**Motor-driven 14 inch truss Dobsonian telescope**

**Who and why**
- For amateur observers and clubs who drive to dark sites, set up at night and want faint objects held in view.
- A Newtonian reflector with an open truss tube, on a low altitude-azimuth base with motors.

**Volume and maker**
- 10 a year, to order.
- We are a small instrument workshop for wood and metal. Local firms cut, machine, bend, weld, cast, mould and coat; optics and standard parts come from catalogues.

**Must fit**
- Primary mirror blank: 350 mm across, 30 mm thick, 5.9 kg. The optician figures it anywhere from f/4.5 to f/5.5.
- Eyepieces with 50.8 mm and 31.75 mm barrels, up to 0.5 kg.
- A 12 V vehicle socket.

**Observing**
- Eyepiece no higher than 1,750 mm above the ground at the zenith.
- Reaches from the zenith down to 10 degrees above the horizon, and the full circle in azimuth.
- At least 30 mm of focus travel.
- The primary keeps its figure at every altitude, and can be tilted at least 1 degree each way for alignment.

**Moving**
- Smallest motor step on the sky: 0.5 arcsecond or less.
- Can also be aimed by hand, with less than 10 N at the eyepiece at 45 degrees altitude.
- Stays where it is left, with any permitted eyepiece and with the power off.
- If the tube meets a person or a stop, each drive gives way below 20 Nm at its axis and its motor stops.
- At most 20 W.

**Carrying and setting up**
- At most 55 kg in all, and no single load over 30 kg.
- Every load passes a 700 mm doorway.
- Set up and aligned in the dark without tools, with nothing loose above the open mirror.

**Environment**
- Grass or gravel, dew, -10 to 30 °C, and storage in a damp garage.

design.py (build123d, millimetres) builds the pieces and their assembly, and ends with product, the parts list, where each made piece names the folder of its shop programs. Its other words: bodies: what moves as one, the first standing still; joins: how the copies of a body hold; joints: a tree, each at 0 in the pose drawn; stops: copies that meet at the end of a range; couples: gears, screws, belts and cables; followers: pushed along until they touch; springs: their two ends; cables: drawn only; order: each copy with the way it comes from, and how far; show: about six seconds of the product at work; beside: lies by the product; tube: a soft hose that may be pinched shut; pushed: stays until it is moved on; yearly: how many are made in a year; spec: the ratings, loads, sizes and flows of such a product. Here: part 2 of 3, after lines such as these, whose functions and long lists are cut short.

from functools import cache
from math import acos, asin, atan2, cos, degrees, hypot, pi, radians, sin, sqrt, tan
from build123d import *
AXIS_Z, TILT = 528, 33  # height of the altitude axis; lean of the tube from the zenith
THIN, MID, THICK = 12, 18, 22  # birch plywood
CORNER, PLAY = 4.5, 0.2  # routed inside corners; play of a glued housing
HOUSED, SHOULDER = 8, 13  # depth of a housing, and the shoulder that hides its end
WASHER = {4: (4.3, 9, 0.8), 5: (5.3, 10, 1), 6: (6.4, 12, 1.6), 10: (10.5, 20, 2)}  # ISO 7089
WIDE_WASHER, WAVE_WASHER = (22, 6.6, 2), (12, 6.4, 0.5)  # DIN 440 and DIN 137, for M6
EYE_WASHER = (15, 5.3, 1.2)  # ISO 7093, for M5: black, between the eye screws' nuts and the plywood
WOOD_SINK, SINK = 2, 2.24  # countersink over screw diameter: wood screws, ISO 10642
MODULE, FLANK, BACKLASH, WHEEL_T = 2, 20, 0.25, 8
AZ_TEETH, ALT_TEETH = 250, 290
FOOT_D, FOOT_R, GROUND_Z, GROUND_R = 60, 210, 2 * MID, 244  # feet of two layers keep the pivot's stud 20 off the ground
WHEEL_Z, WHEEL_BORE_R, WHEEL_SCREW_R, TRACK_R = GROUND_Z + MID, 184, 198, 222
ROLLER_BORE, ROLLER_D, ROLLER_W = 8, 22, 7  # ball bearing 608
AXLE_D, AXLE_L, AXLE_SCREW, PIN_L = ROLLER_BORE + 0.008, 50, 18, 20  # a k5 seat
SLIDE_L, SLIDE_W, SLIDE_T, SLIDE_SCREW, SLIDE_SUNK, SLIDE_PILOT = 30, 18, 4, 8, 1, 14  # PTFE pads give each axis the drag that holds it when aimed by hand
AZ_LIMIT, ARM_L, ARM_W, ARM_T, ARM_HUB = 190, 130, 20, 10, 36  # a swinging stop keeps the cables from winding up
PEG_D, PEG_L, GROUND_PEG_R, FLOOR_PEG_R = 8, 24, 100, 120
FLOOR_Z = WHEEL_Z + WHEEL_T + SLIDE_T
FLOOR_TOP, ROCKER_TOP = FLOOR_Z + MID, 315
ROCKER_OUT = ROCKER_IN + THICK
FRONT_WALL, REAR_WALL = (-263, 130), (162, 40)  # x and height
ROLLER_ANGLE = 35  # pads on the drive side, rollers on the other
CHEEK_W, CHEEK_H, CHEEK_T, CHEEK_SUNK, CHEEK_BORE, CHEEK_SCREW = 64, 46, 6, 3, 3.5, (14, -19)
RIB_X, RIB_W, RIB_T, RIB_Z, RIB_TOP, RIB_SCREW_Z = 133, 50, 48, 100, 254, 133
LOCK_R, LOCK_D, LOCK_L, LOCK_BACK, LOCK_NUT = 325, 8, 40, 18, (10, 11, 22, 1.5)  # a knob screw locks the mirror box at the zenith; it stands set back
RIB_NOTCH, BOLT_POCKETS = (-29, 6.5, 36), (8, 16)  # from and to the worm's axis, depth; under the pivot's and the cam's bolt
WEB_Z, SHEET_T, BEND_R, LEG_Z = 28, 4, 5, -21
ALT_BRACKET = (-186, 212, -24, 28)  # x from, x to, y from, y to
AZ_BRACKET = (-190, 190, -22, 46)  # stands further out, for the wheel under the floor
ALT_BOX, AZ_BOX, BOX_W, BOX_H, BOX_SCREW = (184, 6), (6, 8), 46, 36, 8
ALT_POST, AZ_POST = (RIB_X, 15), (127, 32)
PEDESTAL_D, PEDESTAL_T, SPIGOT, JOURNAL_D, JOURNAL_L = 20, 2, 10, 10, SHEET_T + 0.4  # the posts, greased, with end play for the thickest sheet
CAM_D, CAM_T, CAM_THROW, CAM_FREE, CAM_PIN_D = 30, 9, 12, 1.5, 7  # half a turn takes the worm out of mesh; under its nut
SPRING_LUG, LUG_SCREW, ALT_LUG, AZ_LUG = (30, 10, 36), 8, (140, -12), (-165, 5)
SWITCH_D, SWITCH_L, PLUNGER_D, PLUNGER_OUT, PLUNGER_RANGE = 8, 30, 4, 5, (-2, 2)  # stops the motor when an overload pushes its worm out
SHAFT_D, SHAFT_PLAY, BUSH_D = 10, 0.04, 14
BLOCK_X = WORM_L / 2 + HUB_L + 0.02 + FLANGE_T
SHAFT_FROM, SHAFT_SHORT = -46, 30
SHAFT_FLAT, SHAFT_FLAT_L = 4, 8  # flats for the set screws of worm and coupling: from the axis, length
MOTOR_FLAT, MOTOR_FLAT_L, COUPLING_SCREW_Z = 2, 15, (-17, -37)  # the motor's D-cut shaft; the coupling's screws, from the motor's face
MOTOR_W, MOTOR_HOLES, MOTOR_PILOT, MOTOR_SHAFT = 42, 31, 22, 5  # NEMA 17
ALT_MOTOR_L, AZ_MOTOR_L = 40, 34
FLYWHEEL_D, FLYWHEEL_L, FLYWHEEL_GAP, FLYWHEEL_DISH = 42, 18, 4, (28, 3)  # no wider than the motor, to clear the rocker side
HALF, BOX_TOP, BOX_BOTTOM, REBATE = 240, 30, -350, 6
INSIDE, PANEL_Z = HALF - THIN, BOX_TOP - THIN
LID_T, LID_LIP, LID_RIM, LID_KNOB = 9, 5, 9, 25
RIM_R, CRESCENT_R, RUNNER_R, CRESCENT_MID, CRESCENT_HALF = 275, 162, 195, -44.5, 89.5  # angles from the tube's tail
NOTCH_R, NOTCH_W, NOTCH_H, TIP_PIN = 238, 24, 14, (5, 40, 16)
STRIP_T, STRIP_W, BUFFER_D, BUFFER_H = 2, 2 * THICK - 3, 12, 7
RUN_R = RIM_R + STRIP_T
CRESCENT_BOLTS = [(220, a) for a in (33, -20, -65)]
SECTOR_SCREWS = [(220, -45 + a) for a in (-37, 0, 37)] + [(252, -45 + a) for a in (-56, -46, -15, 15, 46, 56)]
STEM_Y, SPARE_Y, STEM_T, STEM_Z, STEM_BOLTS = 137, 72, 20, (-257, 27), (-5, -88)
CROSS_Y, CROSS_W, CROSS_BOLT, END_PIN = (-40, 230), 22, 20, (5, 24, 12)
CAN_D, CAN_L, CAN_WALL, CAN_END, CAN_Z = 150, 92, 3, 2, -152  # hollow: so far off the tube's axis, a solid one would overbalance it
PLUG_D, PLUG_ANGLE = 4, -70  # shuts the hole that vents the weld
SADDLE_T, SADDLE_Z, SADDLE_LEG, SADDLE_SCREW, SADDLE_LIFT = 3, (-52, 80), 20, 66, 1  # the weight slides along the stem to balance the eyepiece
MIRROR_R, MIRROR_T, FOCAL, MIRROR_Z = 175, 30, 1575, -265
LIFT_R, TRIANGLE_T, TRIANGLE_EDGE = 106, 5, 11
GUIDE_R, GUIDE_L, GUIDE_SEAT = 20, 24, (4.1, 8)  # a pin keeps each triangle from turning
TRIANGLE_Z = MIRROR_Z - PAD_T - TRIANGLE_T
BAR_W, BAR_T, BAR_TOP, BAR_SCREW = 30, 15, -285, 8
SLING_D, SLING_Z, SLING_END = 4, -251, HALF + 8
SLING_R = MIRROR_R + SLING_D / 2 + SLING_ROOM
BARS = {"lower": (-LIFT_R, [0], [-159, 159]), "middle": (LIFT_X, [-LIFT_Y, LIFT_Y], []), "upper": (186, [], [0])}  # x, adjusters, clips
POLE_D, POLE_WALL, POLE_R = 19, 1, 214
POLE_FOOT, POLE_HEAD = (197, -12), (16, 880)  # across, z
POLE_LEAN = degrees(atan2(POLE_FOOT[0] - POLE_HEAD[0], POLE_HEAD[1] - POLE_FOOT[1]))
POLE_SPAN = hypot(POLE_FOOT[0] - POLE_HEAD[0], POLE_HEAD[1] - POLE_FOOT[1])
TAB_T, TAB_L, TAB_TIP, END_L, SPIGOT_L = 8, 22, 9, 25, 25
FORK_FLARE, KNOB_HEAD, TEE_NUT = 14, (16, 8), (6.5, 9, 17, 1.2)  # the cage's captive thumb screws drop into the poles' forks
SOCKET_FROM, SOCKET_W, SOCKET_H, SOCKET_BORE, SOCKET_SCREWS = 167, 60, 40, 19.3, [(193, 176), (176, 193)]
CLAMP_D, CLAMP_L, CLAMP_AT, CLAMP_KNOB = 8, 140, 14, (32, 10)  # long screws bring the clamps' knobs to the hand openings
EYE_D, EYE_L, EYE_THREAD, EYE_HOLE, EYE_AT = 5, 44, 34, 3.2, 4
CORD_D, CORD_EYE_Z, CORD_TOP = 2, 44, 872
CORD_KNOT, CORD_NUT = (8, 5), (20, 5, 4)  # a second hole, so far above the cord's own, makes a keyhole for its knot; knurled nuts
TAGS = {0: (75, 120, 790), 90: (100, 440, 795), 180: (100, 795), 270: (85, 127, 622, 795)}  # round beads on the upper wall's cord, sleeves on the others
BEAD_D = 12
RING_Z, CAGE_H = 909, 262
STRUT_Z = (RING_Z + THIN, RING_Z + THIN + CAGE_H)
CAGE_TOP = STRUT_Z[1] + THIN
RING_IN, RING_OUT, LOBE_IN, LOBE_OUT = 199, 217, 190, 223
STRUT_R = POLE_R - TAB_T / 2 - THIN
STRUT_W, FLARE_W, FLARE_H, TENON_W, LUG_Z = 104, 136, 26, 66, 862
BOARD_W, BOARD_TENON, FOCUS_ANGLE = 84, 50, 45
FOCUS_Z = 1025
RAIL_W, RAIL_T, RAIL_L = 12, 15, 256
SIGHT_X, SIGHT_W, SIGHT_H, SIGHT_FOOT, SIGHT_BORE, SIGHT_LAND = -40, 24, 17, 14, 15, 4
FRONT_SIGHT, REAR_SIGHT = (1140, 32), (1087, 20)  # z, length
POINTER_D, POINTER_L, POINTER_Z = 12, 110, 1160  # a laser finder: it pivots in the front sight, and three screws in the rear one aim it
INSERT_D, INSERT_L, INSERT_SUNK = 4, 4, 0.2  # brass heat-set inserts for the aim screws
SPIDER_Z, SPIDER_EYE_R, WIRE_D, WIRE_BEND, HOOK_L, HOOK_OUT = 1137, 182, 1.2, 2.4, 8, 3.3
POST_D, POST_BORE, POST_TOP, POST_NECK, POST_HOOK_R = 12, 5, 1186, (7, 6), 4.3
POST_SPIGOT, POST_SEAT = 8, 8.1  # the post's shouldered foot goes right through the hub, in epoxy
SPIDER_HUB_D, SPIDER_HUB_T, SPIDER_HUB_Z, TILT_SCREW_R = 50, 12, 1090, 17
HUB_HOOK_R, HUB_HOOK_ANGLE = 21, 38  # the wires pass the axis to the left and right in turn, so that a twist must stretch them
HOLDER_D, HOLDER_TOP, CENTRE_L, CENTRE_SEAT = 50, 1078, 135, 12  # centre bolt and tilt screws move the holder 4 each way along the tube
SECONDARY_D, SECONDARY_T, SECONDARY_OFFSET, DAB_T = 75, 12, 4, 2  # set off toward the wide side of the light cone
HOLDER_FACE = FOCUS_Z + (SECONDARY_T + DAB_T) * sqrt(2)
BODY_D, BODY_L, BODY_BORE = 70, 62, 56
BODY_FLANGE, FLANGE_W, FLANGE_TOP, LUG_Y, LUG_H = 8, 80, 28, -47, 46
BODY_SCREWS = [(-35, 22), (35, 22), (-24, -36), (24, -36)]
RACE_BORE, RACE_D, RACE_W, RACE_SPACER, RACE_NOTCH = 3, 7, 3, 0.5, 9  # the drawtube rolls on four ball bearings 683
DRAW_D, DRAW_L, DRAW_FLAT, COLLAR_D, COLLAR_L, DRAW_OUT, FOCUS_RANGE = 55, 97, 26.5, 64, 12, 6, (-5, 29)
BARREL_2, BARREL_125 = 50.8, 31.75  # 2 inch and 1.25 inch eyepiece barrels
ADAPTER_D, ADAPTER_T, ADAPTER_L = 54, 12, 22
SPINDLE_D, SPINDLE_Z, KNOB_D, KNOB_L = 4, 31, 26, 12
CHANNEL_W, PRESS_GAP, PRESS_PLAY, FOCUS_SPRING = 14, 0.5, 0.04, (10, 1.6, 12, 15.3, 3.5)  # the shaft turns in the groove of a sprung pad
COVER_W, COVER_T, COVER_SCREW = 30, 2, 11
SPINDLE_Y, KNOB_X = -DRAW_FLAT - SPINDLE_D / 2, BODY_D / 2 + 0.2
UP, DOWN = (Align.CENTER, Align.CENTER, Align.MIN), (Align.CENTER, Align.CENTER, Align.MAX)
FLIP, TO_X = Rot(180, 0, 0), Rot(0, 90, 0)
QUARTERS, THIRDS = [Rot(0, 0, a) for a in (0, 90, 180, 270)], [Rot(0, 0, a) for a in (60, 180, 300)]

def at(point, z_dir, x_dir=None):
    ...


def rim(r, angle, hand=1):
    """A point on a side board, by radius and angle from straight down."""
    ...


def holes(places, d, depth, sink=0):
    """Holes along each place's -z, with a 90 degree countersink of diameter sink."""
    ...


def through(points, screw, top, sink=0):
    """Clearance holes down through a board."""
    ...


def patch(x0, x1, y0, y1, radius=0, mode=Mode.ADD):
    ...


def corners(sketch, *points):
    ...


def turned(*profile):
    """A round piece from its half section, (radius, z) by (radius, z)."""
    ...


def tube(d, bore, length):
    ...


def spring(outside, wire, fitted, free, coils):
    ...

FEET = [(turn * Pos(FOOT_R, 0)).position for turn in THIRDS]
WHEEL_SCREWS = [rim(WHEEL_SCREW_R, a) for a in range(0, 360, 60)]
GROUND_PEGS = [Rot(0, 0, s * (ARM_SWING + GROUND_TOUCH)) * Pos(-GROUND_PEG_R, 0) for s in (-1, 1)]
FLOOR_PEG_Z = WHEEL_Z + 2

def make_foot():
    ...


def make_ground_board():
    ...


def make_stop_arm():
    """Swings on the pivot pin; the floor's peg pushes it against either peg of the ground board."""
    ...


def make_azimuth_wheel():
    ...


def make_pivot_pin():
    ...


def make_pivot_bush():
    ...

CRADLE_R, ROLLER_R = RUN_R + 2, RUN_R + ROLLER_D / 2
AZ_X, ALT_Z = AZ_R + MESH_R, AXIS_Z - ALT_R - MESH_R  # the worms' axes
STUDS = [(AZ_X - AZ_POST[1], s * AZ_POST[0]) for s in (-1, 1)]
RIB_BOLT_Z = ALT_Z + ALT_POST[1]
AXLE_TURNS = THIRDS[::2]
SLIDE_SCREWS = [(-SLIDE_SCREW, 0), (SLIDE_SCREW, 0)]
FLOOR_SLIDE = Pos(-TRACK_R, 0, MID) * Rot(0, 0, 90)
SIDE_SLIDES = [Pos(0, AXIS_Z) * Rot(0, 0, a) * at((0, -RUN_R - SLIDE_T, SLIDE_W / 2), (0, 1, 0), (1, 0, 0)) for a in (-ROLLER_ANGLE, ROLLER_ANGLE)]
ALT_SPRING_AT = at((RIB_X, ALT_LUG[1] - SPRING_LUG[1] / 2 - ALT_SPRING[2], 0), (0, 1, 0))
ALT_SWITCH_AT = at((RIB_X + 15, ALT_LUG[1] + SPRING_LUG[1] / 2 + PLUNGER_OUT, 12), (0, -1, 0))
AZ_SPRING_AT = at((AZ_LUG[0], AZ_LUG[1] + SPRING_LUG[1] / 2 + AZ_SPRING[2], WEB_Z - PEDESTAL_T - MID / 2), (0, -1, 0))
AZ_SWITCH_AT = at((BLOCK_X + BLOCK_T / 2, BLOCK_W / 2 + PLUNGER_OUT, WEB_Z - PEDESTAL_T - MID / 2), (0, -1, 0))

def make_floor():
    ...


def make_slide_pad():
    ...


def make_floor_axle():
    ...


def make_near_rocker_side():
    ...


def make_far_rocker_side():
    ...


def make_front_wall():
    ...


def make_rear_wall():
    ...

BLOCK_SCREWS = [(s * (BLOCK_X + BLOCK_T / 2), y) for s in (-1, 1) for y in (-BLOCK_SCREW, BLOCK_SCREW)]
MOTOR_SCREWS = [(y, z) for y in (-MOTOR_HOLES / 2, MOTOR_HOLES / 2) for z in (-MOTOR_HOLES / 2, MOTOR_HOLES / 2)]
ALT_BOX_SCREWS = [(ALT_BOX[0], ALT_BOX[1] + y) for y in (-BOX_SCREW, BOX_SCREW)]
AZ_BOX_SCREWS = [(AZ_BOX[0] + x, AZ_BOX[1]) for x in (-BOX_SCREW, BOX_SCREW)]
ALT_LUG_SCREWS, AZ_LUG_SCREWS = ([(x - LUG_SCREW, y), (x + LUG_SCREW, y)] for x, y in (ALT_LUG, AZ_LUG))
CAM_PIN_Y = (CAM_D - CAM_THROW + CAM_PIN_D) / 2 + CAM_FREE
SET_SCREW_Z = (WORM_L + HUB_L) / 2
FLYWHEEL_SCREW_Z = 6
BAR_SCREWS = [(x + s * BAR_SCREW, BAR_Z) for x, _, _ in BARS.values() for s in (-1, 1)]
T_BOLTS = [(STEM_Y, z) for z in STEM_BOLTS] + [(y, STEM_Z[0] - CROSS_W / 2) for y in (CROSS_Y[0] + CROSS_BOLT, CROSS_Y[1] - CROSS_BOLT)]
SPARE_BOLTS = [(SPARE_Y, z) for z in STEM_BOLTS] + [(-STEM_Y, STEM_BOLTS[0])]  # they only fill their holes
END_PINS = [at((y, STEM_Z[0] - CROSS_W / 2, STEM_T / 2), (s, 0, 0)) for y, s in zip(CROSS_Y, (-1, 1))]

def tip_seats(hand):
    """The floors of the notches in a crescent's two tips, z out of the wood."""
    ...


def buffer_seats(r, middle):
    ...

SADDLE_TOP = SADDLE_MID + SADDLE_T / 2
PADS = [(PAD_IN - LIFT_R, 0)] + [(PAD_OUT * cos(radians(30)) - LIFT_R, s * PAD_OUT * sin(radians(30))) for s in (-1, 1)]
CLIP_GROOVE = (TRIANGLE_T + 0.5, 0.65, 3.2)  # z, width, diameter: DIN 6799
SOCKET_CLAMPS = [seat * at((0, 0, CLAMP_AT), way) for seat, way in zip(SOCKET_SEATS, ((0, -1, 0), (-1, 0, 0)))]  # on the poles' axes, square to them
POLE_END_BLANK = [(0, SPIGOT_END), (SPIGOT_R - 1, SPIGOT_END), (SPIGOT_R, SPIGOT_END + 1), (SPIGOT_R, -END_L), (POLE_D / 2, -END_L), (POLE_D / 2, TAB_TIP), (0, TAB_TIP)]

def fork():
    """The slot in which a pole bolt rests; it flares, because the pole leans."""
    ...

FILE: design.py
@cache
def make_pole_end():
    with BuildPart() as plug:
        add(turned(*POLE_END_BLANK))
        with Locations(*[(s * (TAB_T + POLE_D) / 2, 0, -TAB_L) for s in (-1, 1)]):
            Box(POLE_D, POLE_D, 2 * TAB_L, align=UP, mode=Mode.SUBTRACT)
        extrude(Plane.YZ * fork(), TAB_T, both=True, mode=Mode.SUBTRACT)
    return plug.part

@cache
def make_eye_screw():
    """Draws a cord or a spider wire tight; the origin is in its eye."""
    with BuildPart() as screw:
        with Locations((0, 0, EYE_AT)):
            Cylinder(EYE_D / 2, EYE_L, align=DOWN)
        holes([Pos(EYE_D, 0, 0) * TO_X], EYE_HOLE, 2 * EYE_D)
    return screw.part


# ---- Cage

LOBES = [(a, FLARE_W, TENON_W) for a in (0, 90, 180, 270)] + [(FOCUS_ANGLE, BOARD_W, BOARD_TENON)]


def cage_ring(mortise_depth):
    """Mortised face up."""
    with BuildPart() as ring:
        with BuildSketch() as opening:
            Circle(RING_IN)
            for angle, _, _ in LOBES:
                with Locations(Rot(0, 0, angle)):
                    patch(LOBE_IN, LOBE_OUT, -FLARE_W / 2, FLARE_W / 2, mode=Mode.SUBTRACT)
        with BuildSketch() as plan:
            Circle(RING_OUT)
            with PolarLocations(0, 4):
                patch(0, LOBE_OUT, -FLARE_W / 2 - 4, FLARE_W / 2 + 4, 12)
            fillet([v for v in plan.vertices() if abs(hypot(v.X, v.Y) - RING_OUT) < 0.01], 2 * CORNER)
            add(opening.sketch, mode=Mode.SUBTRACT)
        extrude(plan.sketch, THIN)
        with BuildSketch(Plane.XY.offset(THIN)) as mortises:
            for angle, _, tenon in LOBES:
                with Locations(Rot(0, 0, angle) * Pos(STRUT_R + THIN / 2, 0)):
                    RectangleRounded(THIN + PLAY, tenon + 4 * CORNER, CORNER)
        extrude(mortises.sketch, -mortise_depth, mode=Mode.SUBTRACT)
    return ring.part


def make_lower_ring():
    return cage_ring(THIN)


def make_upper_ring():
    return cage_ring(HOUSED)


def upright(waist, flare, tenon, bottom):
    low, high = STRUT_Z
    half = [(tenon / 2, bottom), (tenon / 2, low), (flare / 2, low), (waist / 2, low + FLARE_H), (waist / 2, high - FLARE_H), (flare / 2, high), (tenon / 2, high), (tenon / 2, high + HOUSED - 1)]
    with BuildPart() as board:
        with BuildSketch() as plan:
            Polygon(*half, *[(-x, z) for x, z in half[::-1]], align=None)
            fillet(corners(plan, *[(x, z) for x in (-tenon / 2, tenon / 2) for z in STRUT_Z]), CORNER)
            if flare > waist:
                fillet(corners(plan, *[(x, z) for x in (-waist / 2, waist / 2) for z in (low + FLARE_H, high - FLARE_H)]), 20)
        extrude(amount=THIN)
    return board.part


@cache
def make_strut():
    """Its lower tenon runs on through the ring as the lug for two poles and a cord."""
    with BuildPart() as strut:
        add(upright(STRUT_W, FLARE_W, TENON_W, LUG_Z))
        holes([(s * POLE_HEAD[0], POLE_HEAD[1], THIN) for s in (-1, 1)], TEE_NUT[0], THIN)
        through([(0, SPIDER_Z)], 5, THIN)
        through([(0, CORD_TOP)], 3, THIN)
        holes([(0, CORD_TOP + CORD_KNOT[1], THIN)], CORD_KNOT[0], THIN)
    return strut.part


def make_sight_strut():
    with BuildPart() as strut:
        add(make_strut())
        through([(SIGHT_X, z) for z, *_ in (FRONT_SIGHT, REAR_SIGHT)], 4, THIN)
    return strut.part


def make_focuser_board():
    with BuildPart() as board:
        add(upright(BOARD_W, BOARD_W, BOARD_TENON, RING_Z))
        holes([(0, FOCUS_Z, THIN)], DRAW_D + 3, THIN)
        through([(x, FOCUS_Z + y) for x, y in BODY_SCREWS], 4, THIN)
    return board.part


def make_finder_rail():
    with BuildPart() as rail:
        Box(RAIL_W, RAIL_L, RAIL_T, align=UP)
    return rail.part


AIM_SCREWS = [Rot(0, 0, 30) * turn * Pos(SIGHT_W / 2, 0, REAR_SIGHT[1] / 2) * TO_X for turn in THIRDS]


def sight(length, land):
    """Its front end lies on z = 0."""
    with BuildPart() as block:
        with BuildSketch() as plan:
            Circle(SIGHT_W / 2)
            patch(-SIGHT_FOOT / 2, SIGHT_FOOT / 2, -SIGHT_H, 0)
            fillet(corners(plan, (-SIGHT_FOOT / 2, -SIGHT_W / 3), (SIGHT_FOOT / 2, -SIGHT_W / 3)), 6.5)
            Circle(POINTER_D / 2 + 0.1, mode=Mode.SUBTRACT)
        extrude(amount=length)
        holes([(0, 0, length)], SIGHT_BORE, length - land)
        holes([at((0, -SIGHT_H, length / 2), (0, -1, 0))], 4, SIGHT_H)
    return block.part


def make_front_sight():
    return sight(FRONT_SIGHT[1], SIGHT_LAND)


def make_rear_sight():
    with BuildPart() as block:
        add(sight(REAR_SIGHT[1], 0))
        holes(AIM_SCREWS, INSERT_D, SIGHT_W / 2)
    return block.part


HUB_TOP, NECK_TOP = SPIDER_HUB_Z + SPIDER_HUB_T, POST_TOP + POST_NECK[1]
POST_HOOKS = [turn * Pos(POST_HOOK_R, 0, POST_TOP) for turn in QUARTERS]
HUB_HOOKS = [turn * Rot(0, 0, hand * HUB_HOOK_ANGLE) * Pos(HUB_HOOK_R, 0) * FLIP for turn, hand in zip(QUARTERS, (-1, 1, -1, 1))]
TILT_SCREWS = [turn * Rot(0, 0, -15) * Pos(TILT_SCREW_R, 0, SPIDER_HUB_T) for turn in THIRDS]


def make_spider_post():
    """The centre bolt runs through it and draws its shoulder on to the hub; its neck lifts the bolt's nut over the wires."""
    bore, r, neck, foot = POST_BORE / 2, POST_D / 2, POST_NECK[0] / 2, POST_SPIGOT / 2
    with BuildPart() as post:
        add(turned((bore, SPIDER_HUB_Z), (foot, SPIDER_HUB_Z), (foot, HUB_TOP), (r, HUB_TOP), (r, POST_TOP), (neck, POST_TOP), (neck, NECK_TOP), (bore, NECK_TOP)))
        holes(POST_HOOKS, WIRE_D + 0.2, HOOK_L)
    return post.part


def make_spider_hub():
    with BuildPart() as hub:
        add(tube(SPIDER_HUB_D, POST_SEAT, SPIDER_HUB_T))
        holes(TILT_SCREWS, 4, SPIDER_HUB_T)
        holes(HUB_HOOKS, WIRE_D + 0.2, HOOK_L)
    return hub.part


def wire_path(hand):
    eye, (y, x) = SPIDER_EYE_R - (EYE_HOLE - WIRE_D) / 2, rim(HUB_HOOK_R, 180 - HUB_HOOK_ANGLE, hand)
    return [(POST_HOOK_R, 0, POST_TOP - HOOK_L + 1), (POST_HOOK_R, 0, POST_TOP + HOOK_OUT), (eye, 0, SPIDER_Z + 4.5), (eye, 0, SPIDER_Z - 4.5),
            (x, y, SPIDER_HUB_Z - HOOK_OUT), (x, y, SPIDER_HUB_Z + HOOK_L - 1)]


def spider_wire(hand):
    """Hooks into the post's top, runs through an eye screw, and hooks under the hub, to one side of the axis."""
    points = wire_path(hand)
    with BuildPart() as wire:
        with BuildLine():
            FilletPolyline(*points, radius=WIRE_BEND)
        with BuildSketch(Plane(points[0])):
            Circle(WIRE_D / 2)
        sweep()
    return wire.part


@cache
def make_spider_wire():
    return spider_wire(-1)


@cache
def make_left_spider_wire():
    return spider_wire(1)


def make_secondary_holder():
    """Its slanted face looks toward +x."""
    with BuildPart() as holder:
        with Locations((0, 0, HOLDER_TOP)):
            Cylinder(HOLDER_D / 2, 2 * HOLDER_D, align=DOWN)
        split(bisect_by=Plane((0, 0, HOLDER_FACE), z_dir=(-1, 0, 1)))
        holes([(0, 0, HOLDER_TOP)], 4, CENTRE_SEAT + 2)
    return holder.part

# ---- Focuser

RACE_WALL, RACE_DEPTH = RACE_W / 2 + RACE_SPACER, 7.5
RACE_SEATS = [Rot(0, 0, s * 45) * at((-s * RACE_WALL, (DRAW_D + RACE_D) / 2, z), (s, 0, 0)) for z in (RACE_NOTCH / 2, BODY_L - RACE_NOTCH / 2) for s in (-1, 1)]

RACE_VEE = [(0, -RACE_WALL * sqrt(2))] + [(s * FLANGE_W, FLANGE_W - RACE_WALL * sqrt(2)) for s in (1, -1)]
CHANNEL_Y = PRESS_GAP - DRAW_FLAT
COVER_SCREWS = [at((0, LUG_Y, SPINDLE_Z + s * COVER_SCREW), (0, -1, 0)) for s in (-1, 1)]
PRESS_TOP = SPINDLE_Y - LUG_Y - PRESS_GAP
PRESS_FLOOR = PRESS_TOP + PRESS_GAP - FOCUS_SPRING[2]


def make_focuser_body():
    r = BODY_D / 2
    with BuildPart() as body:
        with BuildSketch():
            patch(-FLANGE_W / 2, FLANGE_W / 2, LUG_Y, FLANGE_TOP, 4)
        extrude(amount=BODY_FLANGE)
        with BuildSketch() as lug:
            patch(-r, r, LUG_Y, 0)
            fillet(lug.vertices().group_by(Axis.Y)[0], 4)
        extrude(amount=LUG_H)
        Cylinder(r, BODY_L, align=UP)
        holes([(0, 0, BODY_L)], BODY_BORE, BODY_L)
        with BuildSketch(Plane.XY, Plane.XY.offset(BODY_L - RACE_NOTCH)):  # the bearings are screwed to the walls of these notches
            Polygon(*RACE_VEE, align=None)
        extrude(amount=RACE_NOTCH, mode=Mode.SUBTRACT)
        holes(RACE_SEATS, 3, RACE_DEPTH)
        with BuildSketch(Plane.YZ):
            patch(LUG_Y, CHANNEL_Y, SPINDLE_Z - CHANNEL_W / 2, SPINDLE_Z + CHANNEL_W / 2)
        extrude(amount=r, both=True, mode=Mode.SUBTRACT)
        holes(COVER_SCREWS, 3, 9)
        holes([Pos(x, y) * FLIP for x, y in BODY_SCREWS], 4, 10)
    return body.part


FLAT_END = sqrt((SPINDLE_D / 2) ** 2 - (-SPINDLE_Y - DRAW_D / 2) ** 2)
FLAT = (SPINDLE_Z - BODY_L - DRAW_OUT - FOCUS_RANGE[1] - FLAT_END, SPINDLE_Z - BODY_L - DRAW_OUT - FOCUS_RANGE[0] + FLAT_END)


def make_drawtube():
    """The shaft rolls on its flat, whose two ends are the stops."""
    bore = BARREL_2 + 0.1
    with BuildPart() as draw:
        add(turned((bore / 2, -DRAW_L), (DRAW_D / 2, -DRAW_L), (DRAW_D / 2, 0), (COLLAR_D / 2, 0), (COLLAR_D / 2, COLLAR_L), (bore / 2, COLLAR_L)))
        with BuildSketch(Plane.XZ.offset(DRAW_FLAT)):
            patch(-DRAW_D / 2, DRAW_D / 2, *FLAT)
        extrude(amount=DRAW_D, mode=Mode.SUBTRACT)
        holes([Pos(COLLAR_D / 2, 0, COLLAR_L / 2) * TO_X], 3, COLLAR_L)
    return draw.part


def make_adapter():
    bore, barrel = (BARREL_125 + 0.05) / 2, BARREL_2 / 2
    with BuildPart() as adapter:
        add(turned((bore, -ADAPTER_L), (barrel - 1, -ADAPTER_L), (barrel, 1 - ADAPTER_L), (barrel, 0), (ADAPTER_D / 2, 0), (ADAPTER_D / 2, ADAPTER_T), (bore, ADAPTER_T)))
        holes([Pos(ADAPTER_D / 2, 0, ADAPTER_T / 2) * TO_X], 3, ADAPTER_D / 2)
    return adapter.part


def make_focus_shaft():
    return tube(SPINDLE_D, 0, 2 * (KNOB_X + KNOB_L))


@cache
def make_focus_knob():
    with BuildPart() as knob:
        add(tube(KNOB_D, SPINDLE_D, KNOB_L))
        chamfer(knob.edges().filter_by(GeomType.CIRCLE).group_by(SortBy.RADIUS)[-1].sort_by(Axis.Z)[-1], 1)
        holes([Pos(KNOB_D / 2, 0, KNOB_L / 2) * TO_X], 3, KNOB_D / 2)
    return knob.part


def make_pressure_pad():
    """The origin lies on the shaft's axis."""
    with BuildPart() as pad:
        with BuildSketch(Plane.YZ):
            patch(PRESS_PLAY - CHANNEL_W / 2, CHANNEL_W / 2 - PRESS_PLAY, 0, PRESS_TOP)
            SlotCenterToCenter(PRESS_PLAY, SPINDLE_D, mode=Mode.SUBTRACT)
        extrude(amount=BODY_D / 2, both=True)
        holes([(0, 0, PRESS_TOP)], FOCUS_SPRING[0] + 0.5, PRESS_TOP - PRESS_FLOOR)
    return pad.part


def make_focus_spring():
    """Presses the shaft on the drawtube, and that on its bearings, with about 90 N."""
    return spring(*FOCUS_SPRING)


def make_pressure_cover():
    with BuildPart() as cover:
        with BuildSketch():
            RectangleRounded(BODY_D - 8, COVER_W, 2)
        extrude(amount=COVER_T)
        through([(0, -COVER_SCREW), (0, COVER_SCREW)], 3, COVER_T)
    return cover.part


# ---- Bought parts

def socketed(body, d, top):
    with BuildPart() as screw:
        add(body)
        with BuildSketch(Plane.XY.offset(top)):
            RegularPolygon(0.33 * d, 6)
        extrude(amount=-0.35 * d, mode=Mode.SUBTRACT)
    return screw.part


def shank(d, length):
    return (0, -length), (0.4 * d, -length), (d / 2, 0.1 * d - length)


@cache
def wood_screw(d, length):
    return socketed(turned((0, -length), (d / 2, 1.2 * d - length), (d / 2, -d / 2), (d, 0), (0, 0)), d, 0)


@cache
def sunk_screw(d, length):
    return socketed(turned(*shank(d, length), (d / 2, (1 - SINK) * d / 2), (SINK * d / 2, 0), (0, 0)), d, 0)


@cache
def button_screw(d, length):
    r = {3: 5.7, 4: 7.6, 5: 9.5, 6: 10.5}[d] / 2
    return socketed(turned(*shank(d, length), (d / 2, 0), (r, 0), (r, 0.1 * d), (0.8 * r, 0.35 * d), (0.4 * d, 0.55 * d), (0, 0.55 * d)), d, 0.55 * d)


@cache
def cap_screw(d, length):
    r = {3: 5.5, 4: CAM_PIN_D}[d] / 2
    return socketed(turned(*shank(d, length), (d / 2, 0), (r, 0), (r, d), (0, d)), d, d)


@cache
def hex_bolt(length):
    with BuildPart() as bolt:
        with BuildSketch():
            RegularPolygon(5, 6, major_radius=False)
        extrude(amount=4)
        add(turned(*shank(6, length), (3, 0), (0, 0)))
    return bolt.part


@cache
def set_screw(d, length):
    return socketed(turned(*shank(d, length), (d / 2, 0), (0, 0)), d, 0)


@cache
def thumb_screw(d, length, head=None):
    across, high = head or (4 * d, 0.8 * d)
    return turned(*shank(d, length), (d / 2, 0), (across / 2, 0), (across / 2, high), (0, high))


@cache
def nut(d, across, height):
    with BuildPart() as hexagon:
        with BuildSketch():
            RegularPolygon(across / 2, 6, major_radius=False)
            Circle(d / 2, mode=Mode.SUBTRACT)
        extrude(amount=height)
    return hexagon.part


def tee_nut(d, size):
    barrel, length, flange, thick = size
    return turned((d / 2, -length), (barrel / 2 + 0.03, -length), (barrel / 2 + 0.03, 0), (flange / 2, 0), (flange / 2, thick), (d / 2, thick))


def insert():
    return turned((1.5, -INSERT_L), (INSERT_D / 2, -INSERT_L), (INSERT_D / 2, 0), (1.5, 0))


def rod(d, length):
    return turned(*shank(d, length), (d / 2, 0), (0, 0))


def ball_knob():
    with BuildPart() as knob:
        with Locations((0, 0, 0.4 * LID_KNOB)):
            Sphere(LID_KNOB / 2)
        split(bisect_by=Plane.XY)
        holes([FLIP], 6, 12)
    return knob.part


def bead():
    with BuildPart() as ball:
        Sphere(BEAD_D / 2)
        Cylinder(CORD_D / 2, BEAD_D, mode=Mode.SUBTRACT)
    return ball.part


def washer(d):
    bore, outside, thick = WASHER[d]
    return tube(outside, bore, thick)


@cache
def motor(length):
    with BuildPart() as case:
        with BuildSketch() as plan:
            Rectangle(MOTOR_W, MOTOR_W)
            chamfer(plan.vertices(), 5)
        extrude(amount=length)
        Cylinder(MOTOR_PILOT / 2, 2, align=DOWN)
        holes([(0, 0, length)], MOTOR_SHAFT + 0.1, length + 2)
        holes([Pos(x, y) * FLIP for x, y in MOTOR_SCREWS], 3, 5)
    return case.part


def motor_shaft(length, tail=0):
    """Each end that stands out of the motor has a flat."""
    end = length + tail
    with BuildPart() as shaft:
        add(turned((0, -24), (MOTOR_SHAFT / 2, -24), (MOTOR_SHAFT / 2, end), (0, end)))
        with Locations(*[(MOTOR_FLAT + MOTOR_SHAFT / 2, 0, z) for z in ((-24, end - MOTOR_FLAT_L) if tail else (-24,))]):
            Box(MOTOR_SHAFT, MOTOR_SHAFT, MOTOR_FLAT_L, align=UP, mode=Mode.SUBTRACT)
    return shaft.part


COUPLING_SEATS = [Pos(12.5, 0, z) * TO_X for z in COUPLING_SCREW_Z]


def coupling():
    with BuildPart() as sleeve:
        add(turned((SHAFT_D / 2, -42), (12.5, -42), (12.5, -12), (MOTOR_SHAFT / 2, -12), (MOTOR_SHAFT / 2, -27), (SHAFT_D / 2, -27)))
        holes(COUPLING_SEATS, 4, 12.5)
    return sleeve.part


GLAND_SEATS = [at((0, s * BOX_W / 2, BOX_H / 2 - 3), (0, s, 0)) for s in (-1, 1)]


@cache
def junction_box():
    with BuildPart() as box:
        Box(BOX_W, BOX_W, BOX_H, align=UP)
        fillet(box.edges().filter_by(Axis.Z), 3)
        chamfer(box.edges().group_by(Axis.Z)[-1], 1)
        with BuildSketch(Plane.XY.offset(BOX_H - 8)):  # the lid's seam
            Rectangle(BOX_W, BOX_W)
            RectangleRounded(BOX_W - 1, BOX_W - 1, 3, mode=Mode.SUBTRACT)
        extrude(amount=0.6, mode=Mode.SUBTRACT)
        holes(GLAND_SEATS, 12, 10)
        holes([Pos(0, y) * FLIP for y in (-BOX_SCREW, BOX_SCREW)], 4, 10)
    return box.part


@cache
def gland():
    return turned((3, -8), (6, -8), (6, 0), (8, 0), (8, 3.5), (6, 3.5), (6, 5.5), (8.3, 5.5), (8.3, 17), (6, 22), (3, 22))


def controller():
    with BuildPart() as case:
        Box(150, 100, 45, align=UP)
        fillet(case.edges().filter_by(Axis.Z), 8)
        with Locations((0, 0, 45)):
            with PolarLocations(22, 4):
                Cylinder(7, 3, align=UP)
            with Locations((55, 0)):
                Box(14, 20, 4, align=UP)
    return case.part


def switch():
    r, bore = SWITCH_D / 2, PLUNGER_D / 2 + 0.05
    return turned((0, -SWITCH_L), (r, -SWITCH_L), (r, 0), (bore, 0), (bore, -10), (0, -10))


def plunger():
    r = PLUNGER_D / 2
    return turned((0, -8), (r, -8), (r, PLUNGER_OUT - 1), (r - 1, PLUNGER_OUT), (0, PLUNGER_OUT))


def pointer():
    with BuildPart() as laser:
        Cylinder(POINTER_D / 2, POINTER_L, align=UP)
        with Locations(at((0, 0, POINTER_L / 2 - 5), (0, 1, 0))):
            Cylinder(2.5, POINTER_D / 2 + 1, align=UP)
    return laser.part


def power_plug():
    return turned((0, 0), (8, 0), (12, 10), (12, 45), (10, 45), (10, 80), (3, 84), (3, 88), (0, 88))


def dust_plug():
    return turned((0, -16), (BARREL_125 / 2, -16), (BARREL_125 / 2, 0), (20, 0), (20, 5), (0, 5))


def primary_mirror():
    with BuildPart() as glass:
        with BuildSketch(Plane.XZ):
            with BuildLine():
                vertex = MIRROR_T - MIRROR_R ** 2 / (4 * FOCAL)
                Polyline((0, vertex), (0, 0), (MIRROR_R, 0), (MIRROR_R, MIRROR_T))
                Bezier((MIRROR_R, MIRROR_T), (MIRROR_R / 2, vertex), (0, vertex))
            make_face()
        revolve(axis=Axis.Z)
    return glass.part


def secondary_mirror():
    with BuildPart() as glass:
        with BuildSketch(Plane(z_dir=(-1, 0, 1), x_dir=(1, 0, 1), origin=(0, 0, 0))):
            Ellipse(SECONDARY_D / sqrt(2), SECONDARY_D / 2)
        extrude(amount=SECONDARY_T * sqrt(2), dir=(0, 0, 1))
    return glass.part


# ---- Where everything stands

X, Y, Z = Vector(1, 0, 0), Vector(0, 1, 0), Vector(0, 0, 1)
TUBE = Pos(0, 0, AXIS_Z) * Rot(0, -TILT, 0)


def facing(y, s):
    """An upright board at y whose z looks along s * y."""
    return at((0, y, 0), (0, s, 0), (-s, 0, 0))


def outward(r, angle):
    """A board of the tube at radius r, its z outward and its y toward the sky."""
    return TUBE * Rot(0, 0, angle) * at((r, 0, 0), X, Y)


def on(place, points, z, then=Location()):
    return [place * Pos(x, y, z) * then for x, y in points]


def lift(places, z, then=Location()):
    return [place * Pos(0, 0, z) * then for place in places]


NEAR_SIDE, FAR_SIDE = facing(-ROCKER_OUT, 1), facing(ROCKER_OUT, -1)
LOCK = FAR_SIDE * Pos(0, AXIS_Z - LOCK_R) * FLIP
RIB_FACE = facing(-ROCKER_OUT, -1)
ALT_DRIVE = at((0, -HALF - 2 * THICK - WHEEL_T / 2, ALT_Z), -Y, X)
AZ_DRIVE = at((AZ_X, 0, WHEEL_Z + WHEEL_T / 2), Z, Y)
DRIVES = (ALT_DRIVE, AZ_DRIVE)
WORMS = [ALT_DRIVE * TO_X * Rot(0, 0, -(90 + TILT) * ALT_TEETH % 360), AZ_DRIVE * TO_X]
MOTORS = [drive * Pos(size[1], 0, 0) * TO_X for drive, size in zip(DRIVES, (ALT_BRACKET, AZ_BRACKET))]
ROTORS = [worm * Pos(0, 0, size[1]) for worm, size in zip(WORMS, (ALT_BRACKET, AZ_BRACKET))]
FLYWHEEL = ROTORS[0] * Pos(0, 0, ALT_MOTOR_L + FLYWHEEL_GAP)
BLOCKS = [drive * Rot(0, 0, a) * Pos(BLOCK_X, 0) for drive in DRIVES for a in (0, 180)]
BOXES = [ALT_DRIVE * Pos(*ALT_BOX, WEB_Z + SHEET_T), AZ_DRIVE * Pos(*AZ_BOX, WEB_Z + SHEET_T) * Rot(0, 0, -90)]
POSTS = [drive * Pos(s * x, y, WEB_Z - PEDESTAL_T) for drive, (x, y) in zip(DRIVES, (ALT_POST, AZ_POST)) for s in (-1, 1)]
HINGES, CAMS = (lift(posts, PEDESTAL_T + JOURNAL_L) for posts in (POSTS[::2], POSTS[1::2]))
POST_NUTS = [nut_at for pair in zip(lift(HINGES, WIDE_WASHER[2]), lift(CAMS, CAM_T + WAVE_WASHER[2])) for nut_at in pair]
SWITCHES = [ALT_DRIVE * ALT_SWITCH_AT, AZ_DRIVE * AZ_SWITCH_AT]
FLOOR = Pos(0, 0, FLOOR_TOP) * FLIP
SLIDES = [FLOOR * FLOOR_SLIDE] + [NEAR_SIDE * seat for seat in SIDE_SLIDES]
AXLES = [turn * Pos(TRACK_R, 0, WHEEL_Z + WHEEL_T + ROLLER_D / 2) for turn in AXLE_TURNS]
CHEEKS = [side * Pos(0, AXIS_Z) * Rot(0, 0, a) * Pos(0, -ROLLER_R, THICK - CHEEK_SUNK) for side in (NEAR_SIDE, FAR_SIDE) for a in (-ROLLER_ANGLE, ROLLER_ANGLE)]
ROLLERS = [axle * TO_X * Pos(0, 0, -ROLLER_W / 2) for axle in AXLES] + lift(CHEEKS[2:], -ROLLER_W - 1)
FLANKS = [(TUBE * facing(-HALF, -1), 1), (TUBE * facing(HALF, 1), -1)]  # the box's outer faces, and their hands
CRESCENT_HEADS = [p for flank, hand in FLANKS for p in on(flank, [rim(r, a, hand) for r, a in CRESCENT_BOLTS], 2 * THICK)]
BUFFERS = [flank * seat for flank, hand in FLANKS for seat in buffer_seats(RUN_R, hand * CRESCENT_MID)]
UPPER = outward(HALF, 0)
SADDLE = UPPER * Pos(STEM_Y, CAN_Z)
CAN = TUBE * Pos(HALF + SADDLE_TOP + CAN_D / 2, STEM_Y, CAN_Z - CAN_L / 2) * Rot(0, 0, PLUG_ANGLE)
SLING_ENDS = [(y, SLING_Z) for y in (-SLING_R, SLING_R)]
TRIANGLES = [TUBE * Rot(0, 0, a) * Pos(LIFT_R, 0, TRIANGLE_Z) for a in (180, -60, 60)]
CLIPS = [TUBE * Pos(x, y, BAR_TOP) for x, _, clips in BARS.values() for y in clips]
POLES = [TUBE * turn * Pos(POLE_R, s * POLE_FOOT[0], POLE_FOOT[1]) * Rot(s * POLE_LEAN, 0, 0) for turn in QUARTERS for s in (-1, 1)]
POLE_HEADS = [p for a in TAGS for p in on(outward(STRUT_R, a), [(s * POLE_HEAD[0], POLE_HEAD[1]) for s in (-1, 1)], 0)]
CLAMPS = [TUBE * turn * clamp * Pos(0, 0, POLE_D / 2 + CLAMP_L) for turn in QUARTERS for clamp in SOCKET_CLAMPS]
CORD_EYES = [TUBE * turn * Pos(POLE_R, 0, CORD_EYE_Z) for turn in QUARTERS]
SPIDER_SEATS = [outward(STRUT_R, a) * Pos(0, SPIDER_Z) for a in TAGS]
SIGHT_FACE, BOARD = outward(STRUT_R + THIN, 270), outward(STRUT_R, FOCUS_ANGLE)
SIGHTS = [SIGHT_FACE * at((SIGHT_X, z + length / 2, SIGHT_H), -Y, X) for z, length in (FRONT_SIGHT, REAR_SIGHT)]
SECONDARY = TUBE * Rot(0, 0, FOCUS_ANGLE)
FOCUSER = BOARD * Pos(0, FOCUS_Z, THIN)
DRAWTUBE = FOCUSER * Pos(0, 0, BODY_L + DRAW_OUT)
ADAPTER = DRAWTUBE * Pos(0, 0, COLLAR_L) * Rot(0, 0, 150)
SPINDLE = FOCUSER * Pos(0, SPINDLE_Y, SPINDLE_Z)
KNOBS = [SPINDLE * at(way * KNOB_X, way, -Y) for way in (X, -X)]
PRESSURE = SPINDLE * Rot(90, 0, 0)
RACES = [FOCUSER * seat * Pos(0, 0, RACE_SPACER) for seat in RACE_SEATS]
CONTROLLER = Pos(380, -860, 0)
POWER_PLUG = CONTROLLER * Pos(150, 0, 12) * TO_X
LID = Pos(-400, 620, LID_LIP)  # laid aside while the telescope is in use

AT = {
    "Mirror lid": [LID],
    "Lid knob": lift([LID], LID_T - LID_LIP),
    "Lid screw": lift([LID], -LID_LIP, FLIP),

    "Ground board": [Pos(0, 0, GROUND_Z)],

    "Foot": [Pos(p.X, p.Y, z) * FLIP for z in (GROUND_Z, MID) for p in FEET],
    "Foot screw": [Pos(p) * FLIP for p in FEET],
    "Azimuth wheel": [Pos(0, 0, WHEEL_Z)],
    "Wheel screw": on(Pos(), WHEEL_SCREWS, WHEEL_Z + WHEEL_T),
    "Pivot washer": [Pos(0, 0, WHEEL_Z), Pos(0, 0, GROUND_Z) * FLIP],
    "Pivot pin": [Pos(0, 0, WHEEL_Z + WASHER[10][2])],
    "Pivot nut": [Pos(0, 0, GROUND_Z - WASHER[10][2]) * FLIP],
    "Ground peg": lift(GROUND_PEGS, WHEEL_Z + ARM_T - PEG_L),
    "Stop arm": [Pos(0, 0, WHEEL_Z)],
    "Pivot bush": [Pos(0, 0, FLOOR_TOP)],
    "Floor peg": [Pos(FLOOR_PEG_R, 0, FLOOR_PEG_Z)],
    "Floor": [FLOOR],
    "Near rocker side": [NEAR_SIDE],
    "Far rocker side": [FAR_SIDE],
    "Front wall": [at((FRONT_WALL[0], 0, FLOOR_TOP), X, Y)],
    "Rear wall": [at((REAR_WALL[0], 0, FLOOR_TOP), X, Y)],
    "Floor axle": AXLES,
    "Axle screw": [p for axle in AXLES for p in on(axle, [(-AXLE_SCREW, 0), (AXLE_SCREW, 0)], FLOOR_TOP - axle.position.Z)],
    "Roller inner ring": ROLLERS,
    "Roller outer ring": ROLLERS,
    "Roller pin": lift(CHEEKS[2:], CHEEK_BORE - PIN_L),
    "Slide pad": SLIDES,
    "Slide screw": [p for pad in SLIDES for p in on(pad, SLIDE_SCREWS, SLIDE_T - SLIDE_SUNK)],
    "Cheek": CHEEKS,
    "Cheek screw": [p for cheek in CHEEKS for p in on(cheek, [(s * CHEEK_SCREW[0], CHEEK_SCREW[1]) for s in (-1, 1)], CHEEK_T)],
    "Rib": [RIB_FACE * Pos(-RIB_X, 0)],
    "Notched rib": [RIB_FACE * Pos(RIB_X, 0)],
    "Rib screw": on(NEAR_SIDE, [(x, RIB_SCREW_Z) for x in (-RIB_X, RIB_X)], THICK),
    "Zenith nut": [LOCK],
    "Zenith screw": lift([LOCK], LOCK_NUT[3] + LOCK_BACK),
    "Drive post": POSTS,
    "Bar washer": [NEAR_SIDE * Pos(x, RIB_BOLT_Z, THICK - depth) for x, depth in zip((RIB_X, -RIB_X), BOLT_POCKETS)],
    "Bar bolt": [NEAR_SIDE * Pos(x, RIB_BOLT_Z, THICK - depth + WASHER[6][2]) for x, depth in zip((RIB_X, -RIB_X), BOLT_POCKETS)],
    "Stud washer": on(Pos(), STUDS, FLOOR_Z, FLIP),
    "Bracket stud": on(Pos(), STUDS, FLOOR_Z - WIDE_WASHER[2], FLIP),
    "Altitude spring": [ALT_DRIVE * ALT_SPRING_AT],
    "Azimuth spring": [AZ_DRIVE * AZ_SPRING_AT],
    "Overload switch": SWITCHES,
    "Switch plunger": SWITCHES,
    "Altitude bar": [ALT_DRIVE],
    "Azimuth bracket": [AZ_DRIVE],
    "Spring lug": [drive * Pos(*lug, WEB_Z) for drive, lug in zip(DRIVES, (ALT_LUG, AZ_LUG))],
    "Lug screw": on(ALT_DRIVE, ALT_LUG_SCREWS, WEB_Z + SHEET_T) + on(AZ_DRIVE, AZ_LUG_SCREWS, WEB_Z + SHEET_T),
    "Cam pin": [cam * Pos(0, -CAM_PIN_Y, SHEET_T - JOURNAL_L) for cam in CAMS],
    "Hinge washer": HINGES,
    "Release cam": [cam * Pos(0, CAM_THROW / 2) for cam in CAMS],
    "Cam washer": lift(CAMS, CAM_T),
    "Bar nut": POST_NUTS[:2],
    "Stud nut": POST_NUTS[2:],
    "Worm": WORMS,
    "Worm screw": [worm * Pos(SHAFT_FLAT + 5, 0, SET_SCREW_Z) * TO_X for worm in WORMS],
    "Altitude shaft": lift(WORMS[:1], SHAFT_FROM),
    "Azimuth shaft": lift(WORMS[1:], SHAFT_FROM),
    "Bush block": BLOCKS,
    "Worm bush": [block * Rot(0, -90, 0) for block in BLOCKS],
    "Block screw": [p for drive in DRIVES for p in on(drive, BLOCK_SCREWS, WEB_Z + SHEET_T)],
    "Altitude motor": MOTORS[:1],
    "Altitude motor shaft": ROTORS[:1],
    "Azimuth motor": MOTORS[1:],
    "Azimuth motor shaft": ROTORS[1:],
    "Motor screw": [p for face in MOTORS for p in on(face, MOTOR_SCREWS, -SHEET_T, FLIP)],
    "Coupling": ROTORS,
    "Coupling screw": [rotor * Pos(flat + 6, 0, z) * TO_X for rotor in ROTORS for flat, z in zip((MOTOR_FLAT, SHAFT_FLAT), COUPLING_SCREW_Z)],
    "Flywheel": [FLYWHEEL],
    "Flywheel screw": [FLYWHEEL * Pos(MOTOR_FLAT + 16, 0, FLYWHEEL_SCREW_Z) * TO_X],
    "Junction box": BOXES,
    "Box screw": on(ALT_DRIVE, ALT_BOX_SCREWS, WEB_Z, FLIP) + on(AZ_DRIVE, AZ_BOX_SCREWS, WEB_Z, FLIP),
    "Cable gland": [box * seat for box in BOXES for seat in GLAND_SEATS],
    "Controller": [CONTROLLER],
    "Power plug": [POWER_PLUG],
    "Near box side": [TUBE * facing(-HALF, 1)],
    "Far box side": [TUBE * facing(HALF, -1)],
    "Upper wall": [TUBE * at((HALF, 0, 0), -X, -Y)],
    "Lower wall": [TUBE * at((-HALF, 0, 0), X, Y)],
    "Top panel": [TUBE * Pos(0, 0, PANEL_Z)],
    "Runner": [TUBE * facing(y, -1) for y in (-HALF, HALF + THICK)],
    "Near crescent": lift([FLANKS[0][0]], THICK),
    "Far crescent": lift([FLANKS[1][0]], THICK),
    "Crescent bolt": CRESCENT_HEADS,
    "Crescent washer": lift(CRESCENT_HEADS, -2 * THICK - THIN, FLIP),
    "Tip pin": [flank * Pos(0, 0, THICK) * seat * Pos(0, 0, -TIP_PIN[2]) for flank, hand in FLANKS for seat in tip_seats(hand)],
    "Rim strip": [flank * Rot(0, 0, hand * CRESCENT_MID) for flank, hand in FLANKS],
    "Buffer": BUFFERS,
    "Buffer screw": lift(BUFFERS, BUFFER_H),
    "Arc plate": lift([FLANKS[0][0]], 2 * THICK),
    "Plate screw": on(FLANKS[0][0], [rim(r, a) for r, a in SECTOR_SCREWS], 2 * THICK + WHEEL_T),
    "Bracket stem": [UPPER],
    "Bracket bar": [UPPER],
    "End pin": [UPPER * seat * Pos(0, 0, -END_PIN[2]) for seat in END_PINS],
    "Stem bolt": on(UPPER, T_BOLTS[:2], STEM_T),
    "Bracket bolt": on(UPPER, T_BOLTS[2:], STEM_T),
    "Spare bolt": on(UPPER, SPARE_BOLTS, 0),
    "Bracket washer": on(UPPER, T_BOLTS + SPARE_BOLTS, -THIN, FLIP),
    "Saddle": [SADDLE],
    "Saddle nut": [SADDLE * Pos(0, SADDLE_SCREW, SADDLE_TOP)],
    "Saddle bolt": [SADDLE * Pos(0, SADDLE_SCREW, STEM_T + 12)],
    "Counterweight": [CAN],
    "Counterweight end": [CAN * Pos(0, 0, CAN_END) * FLIP, CAN * Pos(0, 0, CAN_L - CAN_END)],
    "Filler plug": [CAN * Pos(CAN_D / 2, 0, CAN_L / 2) * TO_X],
    **{f"{name.title()} cell bar": [TUBE * Pos(x, 0, BAR_TOP - BAR_T)] for name, (x, _, _) in BARS.items()},
    "Cell screw": [p for flank, hand in FLANKS for p in on(flank, [(hand * x, z) for x, z in BAR_SCREWS], 0)],
    "Adjuster": TRIANGLES,
    "Adjuster nut": lift(TRIANGLES, BAR_TOP - BAR_T - TRIANGLE_Z, FLIP),
    "Guide pin": [TUBE * Pos(x, y + GUIDE_R, BAR_TOP - GUIDE_SEAT[1]) for x, adjusters, _ in BARS.values() for y in adjusters],
    "Triangle": TRIANGLES,
    "Circlip": lift(TRIANGLES, CLIP_GROOVE[0]),
    "Mirror pad": [p for triangle in TRIANGLES for p in on(triangle, PADS, TRIANGLE_T)],
    "Primary mirror": [TUBE * Pos(0, 0, MIRROR_Z)],
    "Sling": [TUBE * Pos(0, 0, SLING_Z)],
    "Sling washer": on(UPPER, SLING_ENDS, -THIN, FLIP) + on(UPPER, SLING_ENDS, 0),
    "Mirror clip": CLIPS,
    "Clip screw": lift(CLIPS, -BAR_T, FLIP),
    "Pole socket": [TUBE * turn for turn in QUARTERS],
    "Socket screw": [p for turn in QUARTERS for p in on(TUBE * turn, SOCKET_SCREWS, BOX_TOP)],
    "Pole clamp screw": CLAMPS,
    "Pole": POLES,
    "Pole plug": POLES,
    "Pole end": lift(POLES, POLE_SPAN),
    "Pole bolt": lift(POLE_HEADS, THIN + TAB_T),
    "Pole nut": lift(POLE_HEADS, 0, FLIP),
    "Eye screw": CORD_EYES + lift(SPIDER_SEATS, SPIDER_EYE_R - STRUT_R, FLIP * Rot(0, 0, 90)),
    "Cord washer": lift(CORD_EYES, BOX_TOP - CORD_EYE_Z) + lift(CORD_EYES, PANEL_Z - CORD_EYE_Z, FLIP),
    "Cord tag": [TUBE * Rot(0, 0, a) * Pos(POLE_R, 0, z) for a, heights in TAGS.items() for z in heights if a],
    "Cord bead": [TUBE * Pos(POLE_R, 0, z) for z in TAGS[0]],
    "Lower ring": [TUBE * Pos(0, 0, RING_Z)],
    "Upper ring": [TUBE * at((0, 0, CAGE_TOP), -Z, Y)],
    "Strut": [outward(STRUT_R, a) for a in (0, 90, 180)],
    "Sight strut": [outward(STRUT_R, 270)],
    "Focuser board": [BOARD],
    "Finder rail": [BOARD * Pos(-(RAIL_W + BOARD_W) / 2, sum(STRUT_Z) / 2)],
    "Front sight": SIGHTS[:1],
    "Rear sight": SIGHTS[1:],
    "Laser pointer": [SIGHT_FACE * at((SIGHT_X, POINTER_Z, SIGHT_H), -Y, X) * Rot(0, 0, 60)],
    "Aim insert": [SIGHTS[1] * seat * Pos(0, 0, -INSERT_SUNK) for seat in AIM_SCREWS],
    "Aim screw": [SIGHTS[1] * seat * Pos(0, 0, 10 - (SIGHT_W - POINTER_D) / 2) for seat in AIM_SCREWS],
    "Sight screw": on(SIGHT_FACE, [(SIGHT_X, z) for z, *_ in (FRONT_SIGHT, REAR_SIGHT)], -THIN, FLIP),
    "Spider washer": lift(SPIDER_SEATS, 0, FLIP) + lift(SPIDER_SEATS, THIN),
    "Spider wire": [TUBE * turn for turn in QUARTERS[::2]],
    "Left spider wire": [TUBE * turn for turn in QUARTERS[1::2]],
    "Spider post": [TUBE],
    "Spider hub": [TUBE * Pos(0, 0, SPIDER_HUB_Z)],
    "Tilt screw": [TUBE * Pos(0, 0, HOLDER_TOP + 30 - SPIDER_HUB_T) * place for place in TILT_SCREWS],
    "Centre bolt": [TUBE * Pos(0, 0, HOLDER_TOP - CENTRE_SEAT + CENTRE_L)],
    "Centre nut": [TUBE * Pos(0, 0, NECK_TOP)],
    "Secondary holder": [SECONDARY],
    "Mounting pad": [SECONDARY * at((0, 0, HOLDER_FACE), (1, 0, -1), (1, 0, 1)) * turn * Pos(17, 0) for turn in THIRDS],
    "Secondary mirror": [SECONDARY * Pos(-SECONDARY_OFFSET, 0, FOCUS_Z - SECONDARY_OFFSET)],
    "Focuser body": [FOCUSER],
    "Focuser screw": on(FOCUSER, BODY_SCREWS, -THIN, FLIP),
    "Focus inner ring": RACES,
    "Focus outer ring": RACES,

    "Race spacer": lift(RACES, -RACE_SPACER) + lift(RACES, RACE_W),
    "Race screw": lift(RACES, RACE_W + RACE_SPACER),
    "Drawtube": [DRAWTUBE],
    "Adapter": [ADAPTER],

    "Dust plug": lift([ADAPTER], ADAPTER_T),  # where the eyepiece goes
    "Eyepiece screw": [DRAWTUBE * Pos(BARREL_2 / 2 + 10, 0, COLLAR_L / 2) * TO_X],
    "Adapter screw": [ADAPTER * Pos(BARREL_125 / 2 + 16, 0, ADAPTER_T / 2) * TO_X],
    "Focus shaft": [SPINDLE * TO_X * Pos(0, 0, -KNOB_X - KNOB_L)],
    "Focus knob": KNOBS,
    "Knob screw": [knob * Pos(SPINDLE_D / 2 + 10, 0, KNOB_L / 2) * TO_X for knob in KNOBS],
    "Pressure pad": [PRESSURE],
    "Focus spring": lift([PRESSURE], PRESS_FLOOR),
    "Pressure cover": lift([PRESSURE], PRESS_TOP + PRESS_GAP),
    "Pressure screw": [FOCUSER * seat * Pos(0, 0, COVER_T) for seat in COVER_SCREWS],
}
for part, sizes in (("Crescent", WASHER[6]), ("Bracket", WASHER[5]), ("Sling", WASHER[4]), ("Cord", EYE_WASHER), ("Spider", EYE_WASHER)):
    AT[f"{part} nut"] = lift(AT[f"{part} washer"], sizes[2])

if __name__ == "__main__":
    assembly = Compound(children=[
        *[place * make_ground_board() for place in AT["Ground board"]],  # Ground board
        *[place * make_foot() for place in AT["Foot"]],  # Foot
        *[place * wood_screw(4, 50) for place in AT["Foot screw"]],  # Foot screw
        *[place * make_azimuth_wheel() for place in AT["Azimuth wheel"]],  # Azimuth wheel
        *[place * wood_screw(4, 20) for place in AT["Wheel screw"]],  # Wheel screw
        *[place * washer(10) for place in AT["Pivot washer"]],  # Pivot washer
        *[place * make_pivot_pin() for place in AT["Pivot pin"]],  # Pivot pin
        *[place * nut(10, 16, 11.4) for place in AT["Pivot nut"]],  # Pivot nut
        *[place * tube(PEG_D, 0, PEG_L) for place in AT["Ground peg"]],  # Ground peg
        *[place * make_stop_arm() for place in AT["Stop arm"]],  # Stop arm
        *[place * tube(PEG_D, 0, PEG_L) for place in AT["Floor peg"]],  # Floor peg
        *[place * make_pivot_bush() for place in AT["Pivot bush"]],  # Pivot bush
        *[place * make_floor() for place in AT["Floor"]],  # Floor
        *[place * make_near_rocker_side() for place in AT["Near rocker side"]],  # Near rocker side
        *[place * make_far_rocker_side() for place in AT["Far rocker side"]],  # Far rocker side
        *[place * make_front_wall() for place in AT["Front wall"]],  # Front wall
        *[place * make_rear_wall() for place in AT["Rear wall"]],  # Rear wall
        *[place * make_floor_axle() for place in AT["Floor axle"]],  # Floor axle
        *[place * button_screw(3, 14) for place in AT["Axle screw"]],  # Axle screw
        *[place * tube(12.5, ROLLER_BORE, ROLLER_W) for place in AT["Roller inner ring"]],  # Roller inner ring
        *[place * tube(ROLLER_D, 12.6, ROLLER_W) for place in AT["Roller outer ring"]],  # Roller outer ring
        *[place * tube(ROLLER_BORE, 0, PIN_L) for place in AT["Roller pin"]],  # Roller pin
        *[place * make_slide_pad() for place in AT["Slide pad"]],  # Slide pad
        *[place * wood_screw(3, 16) for place in AT["Slide screw"]],  # Slide screw
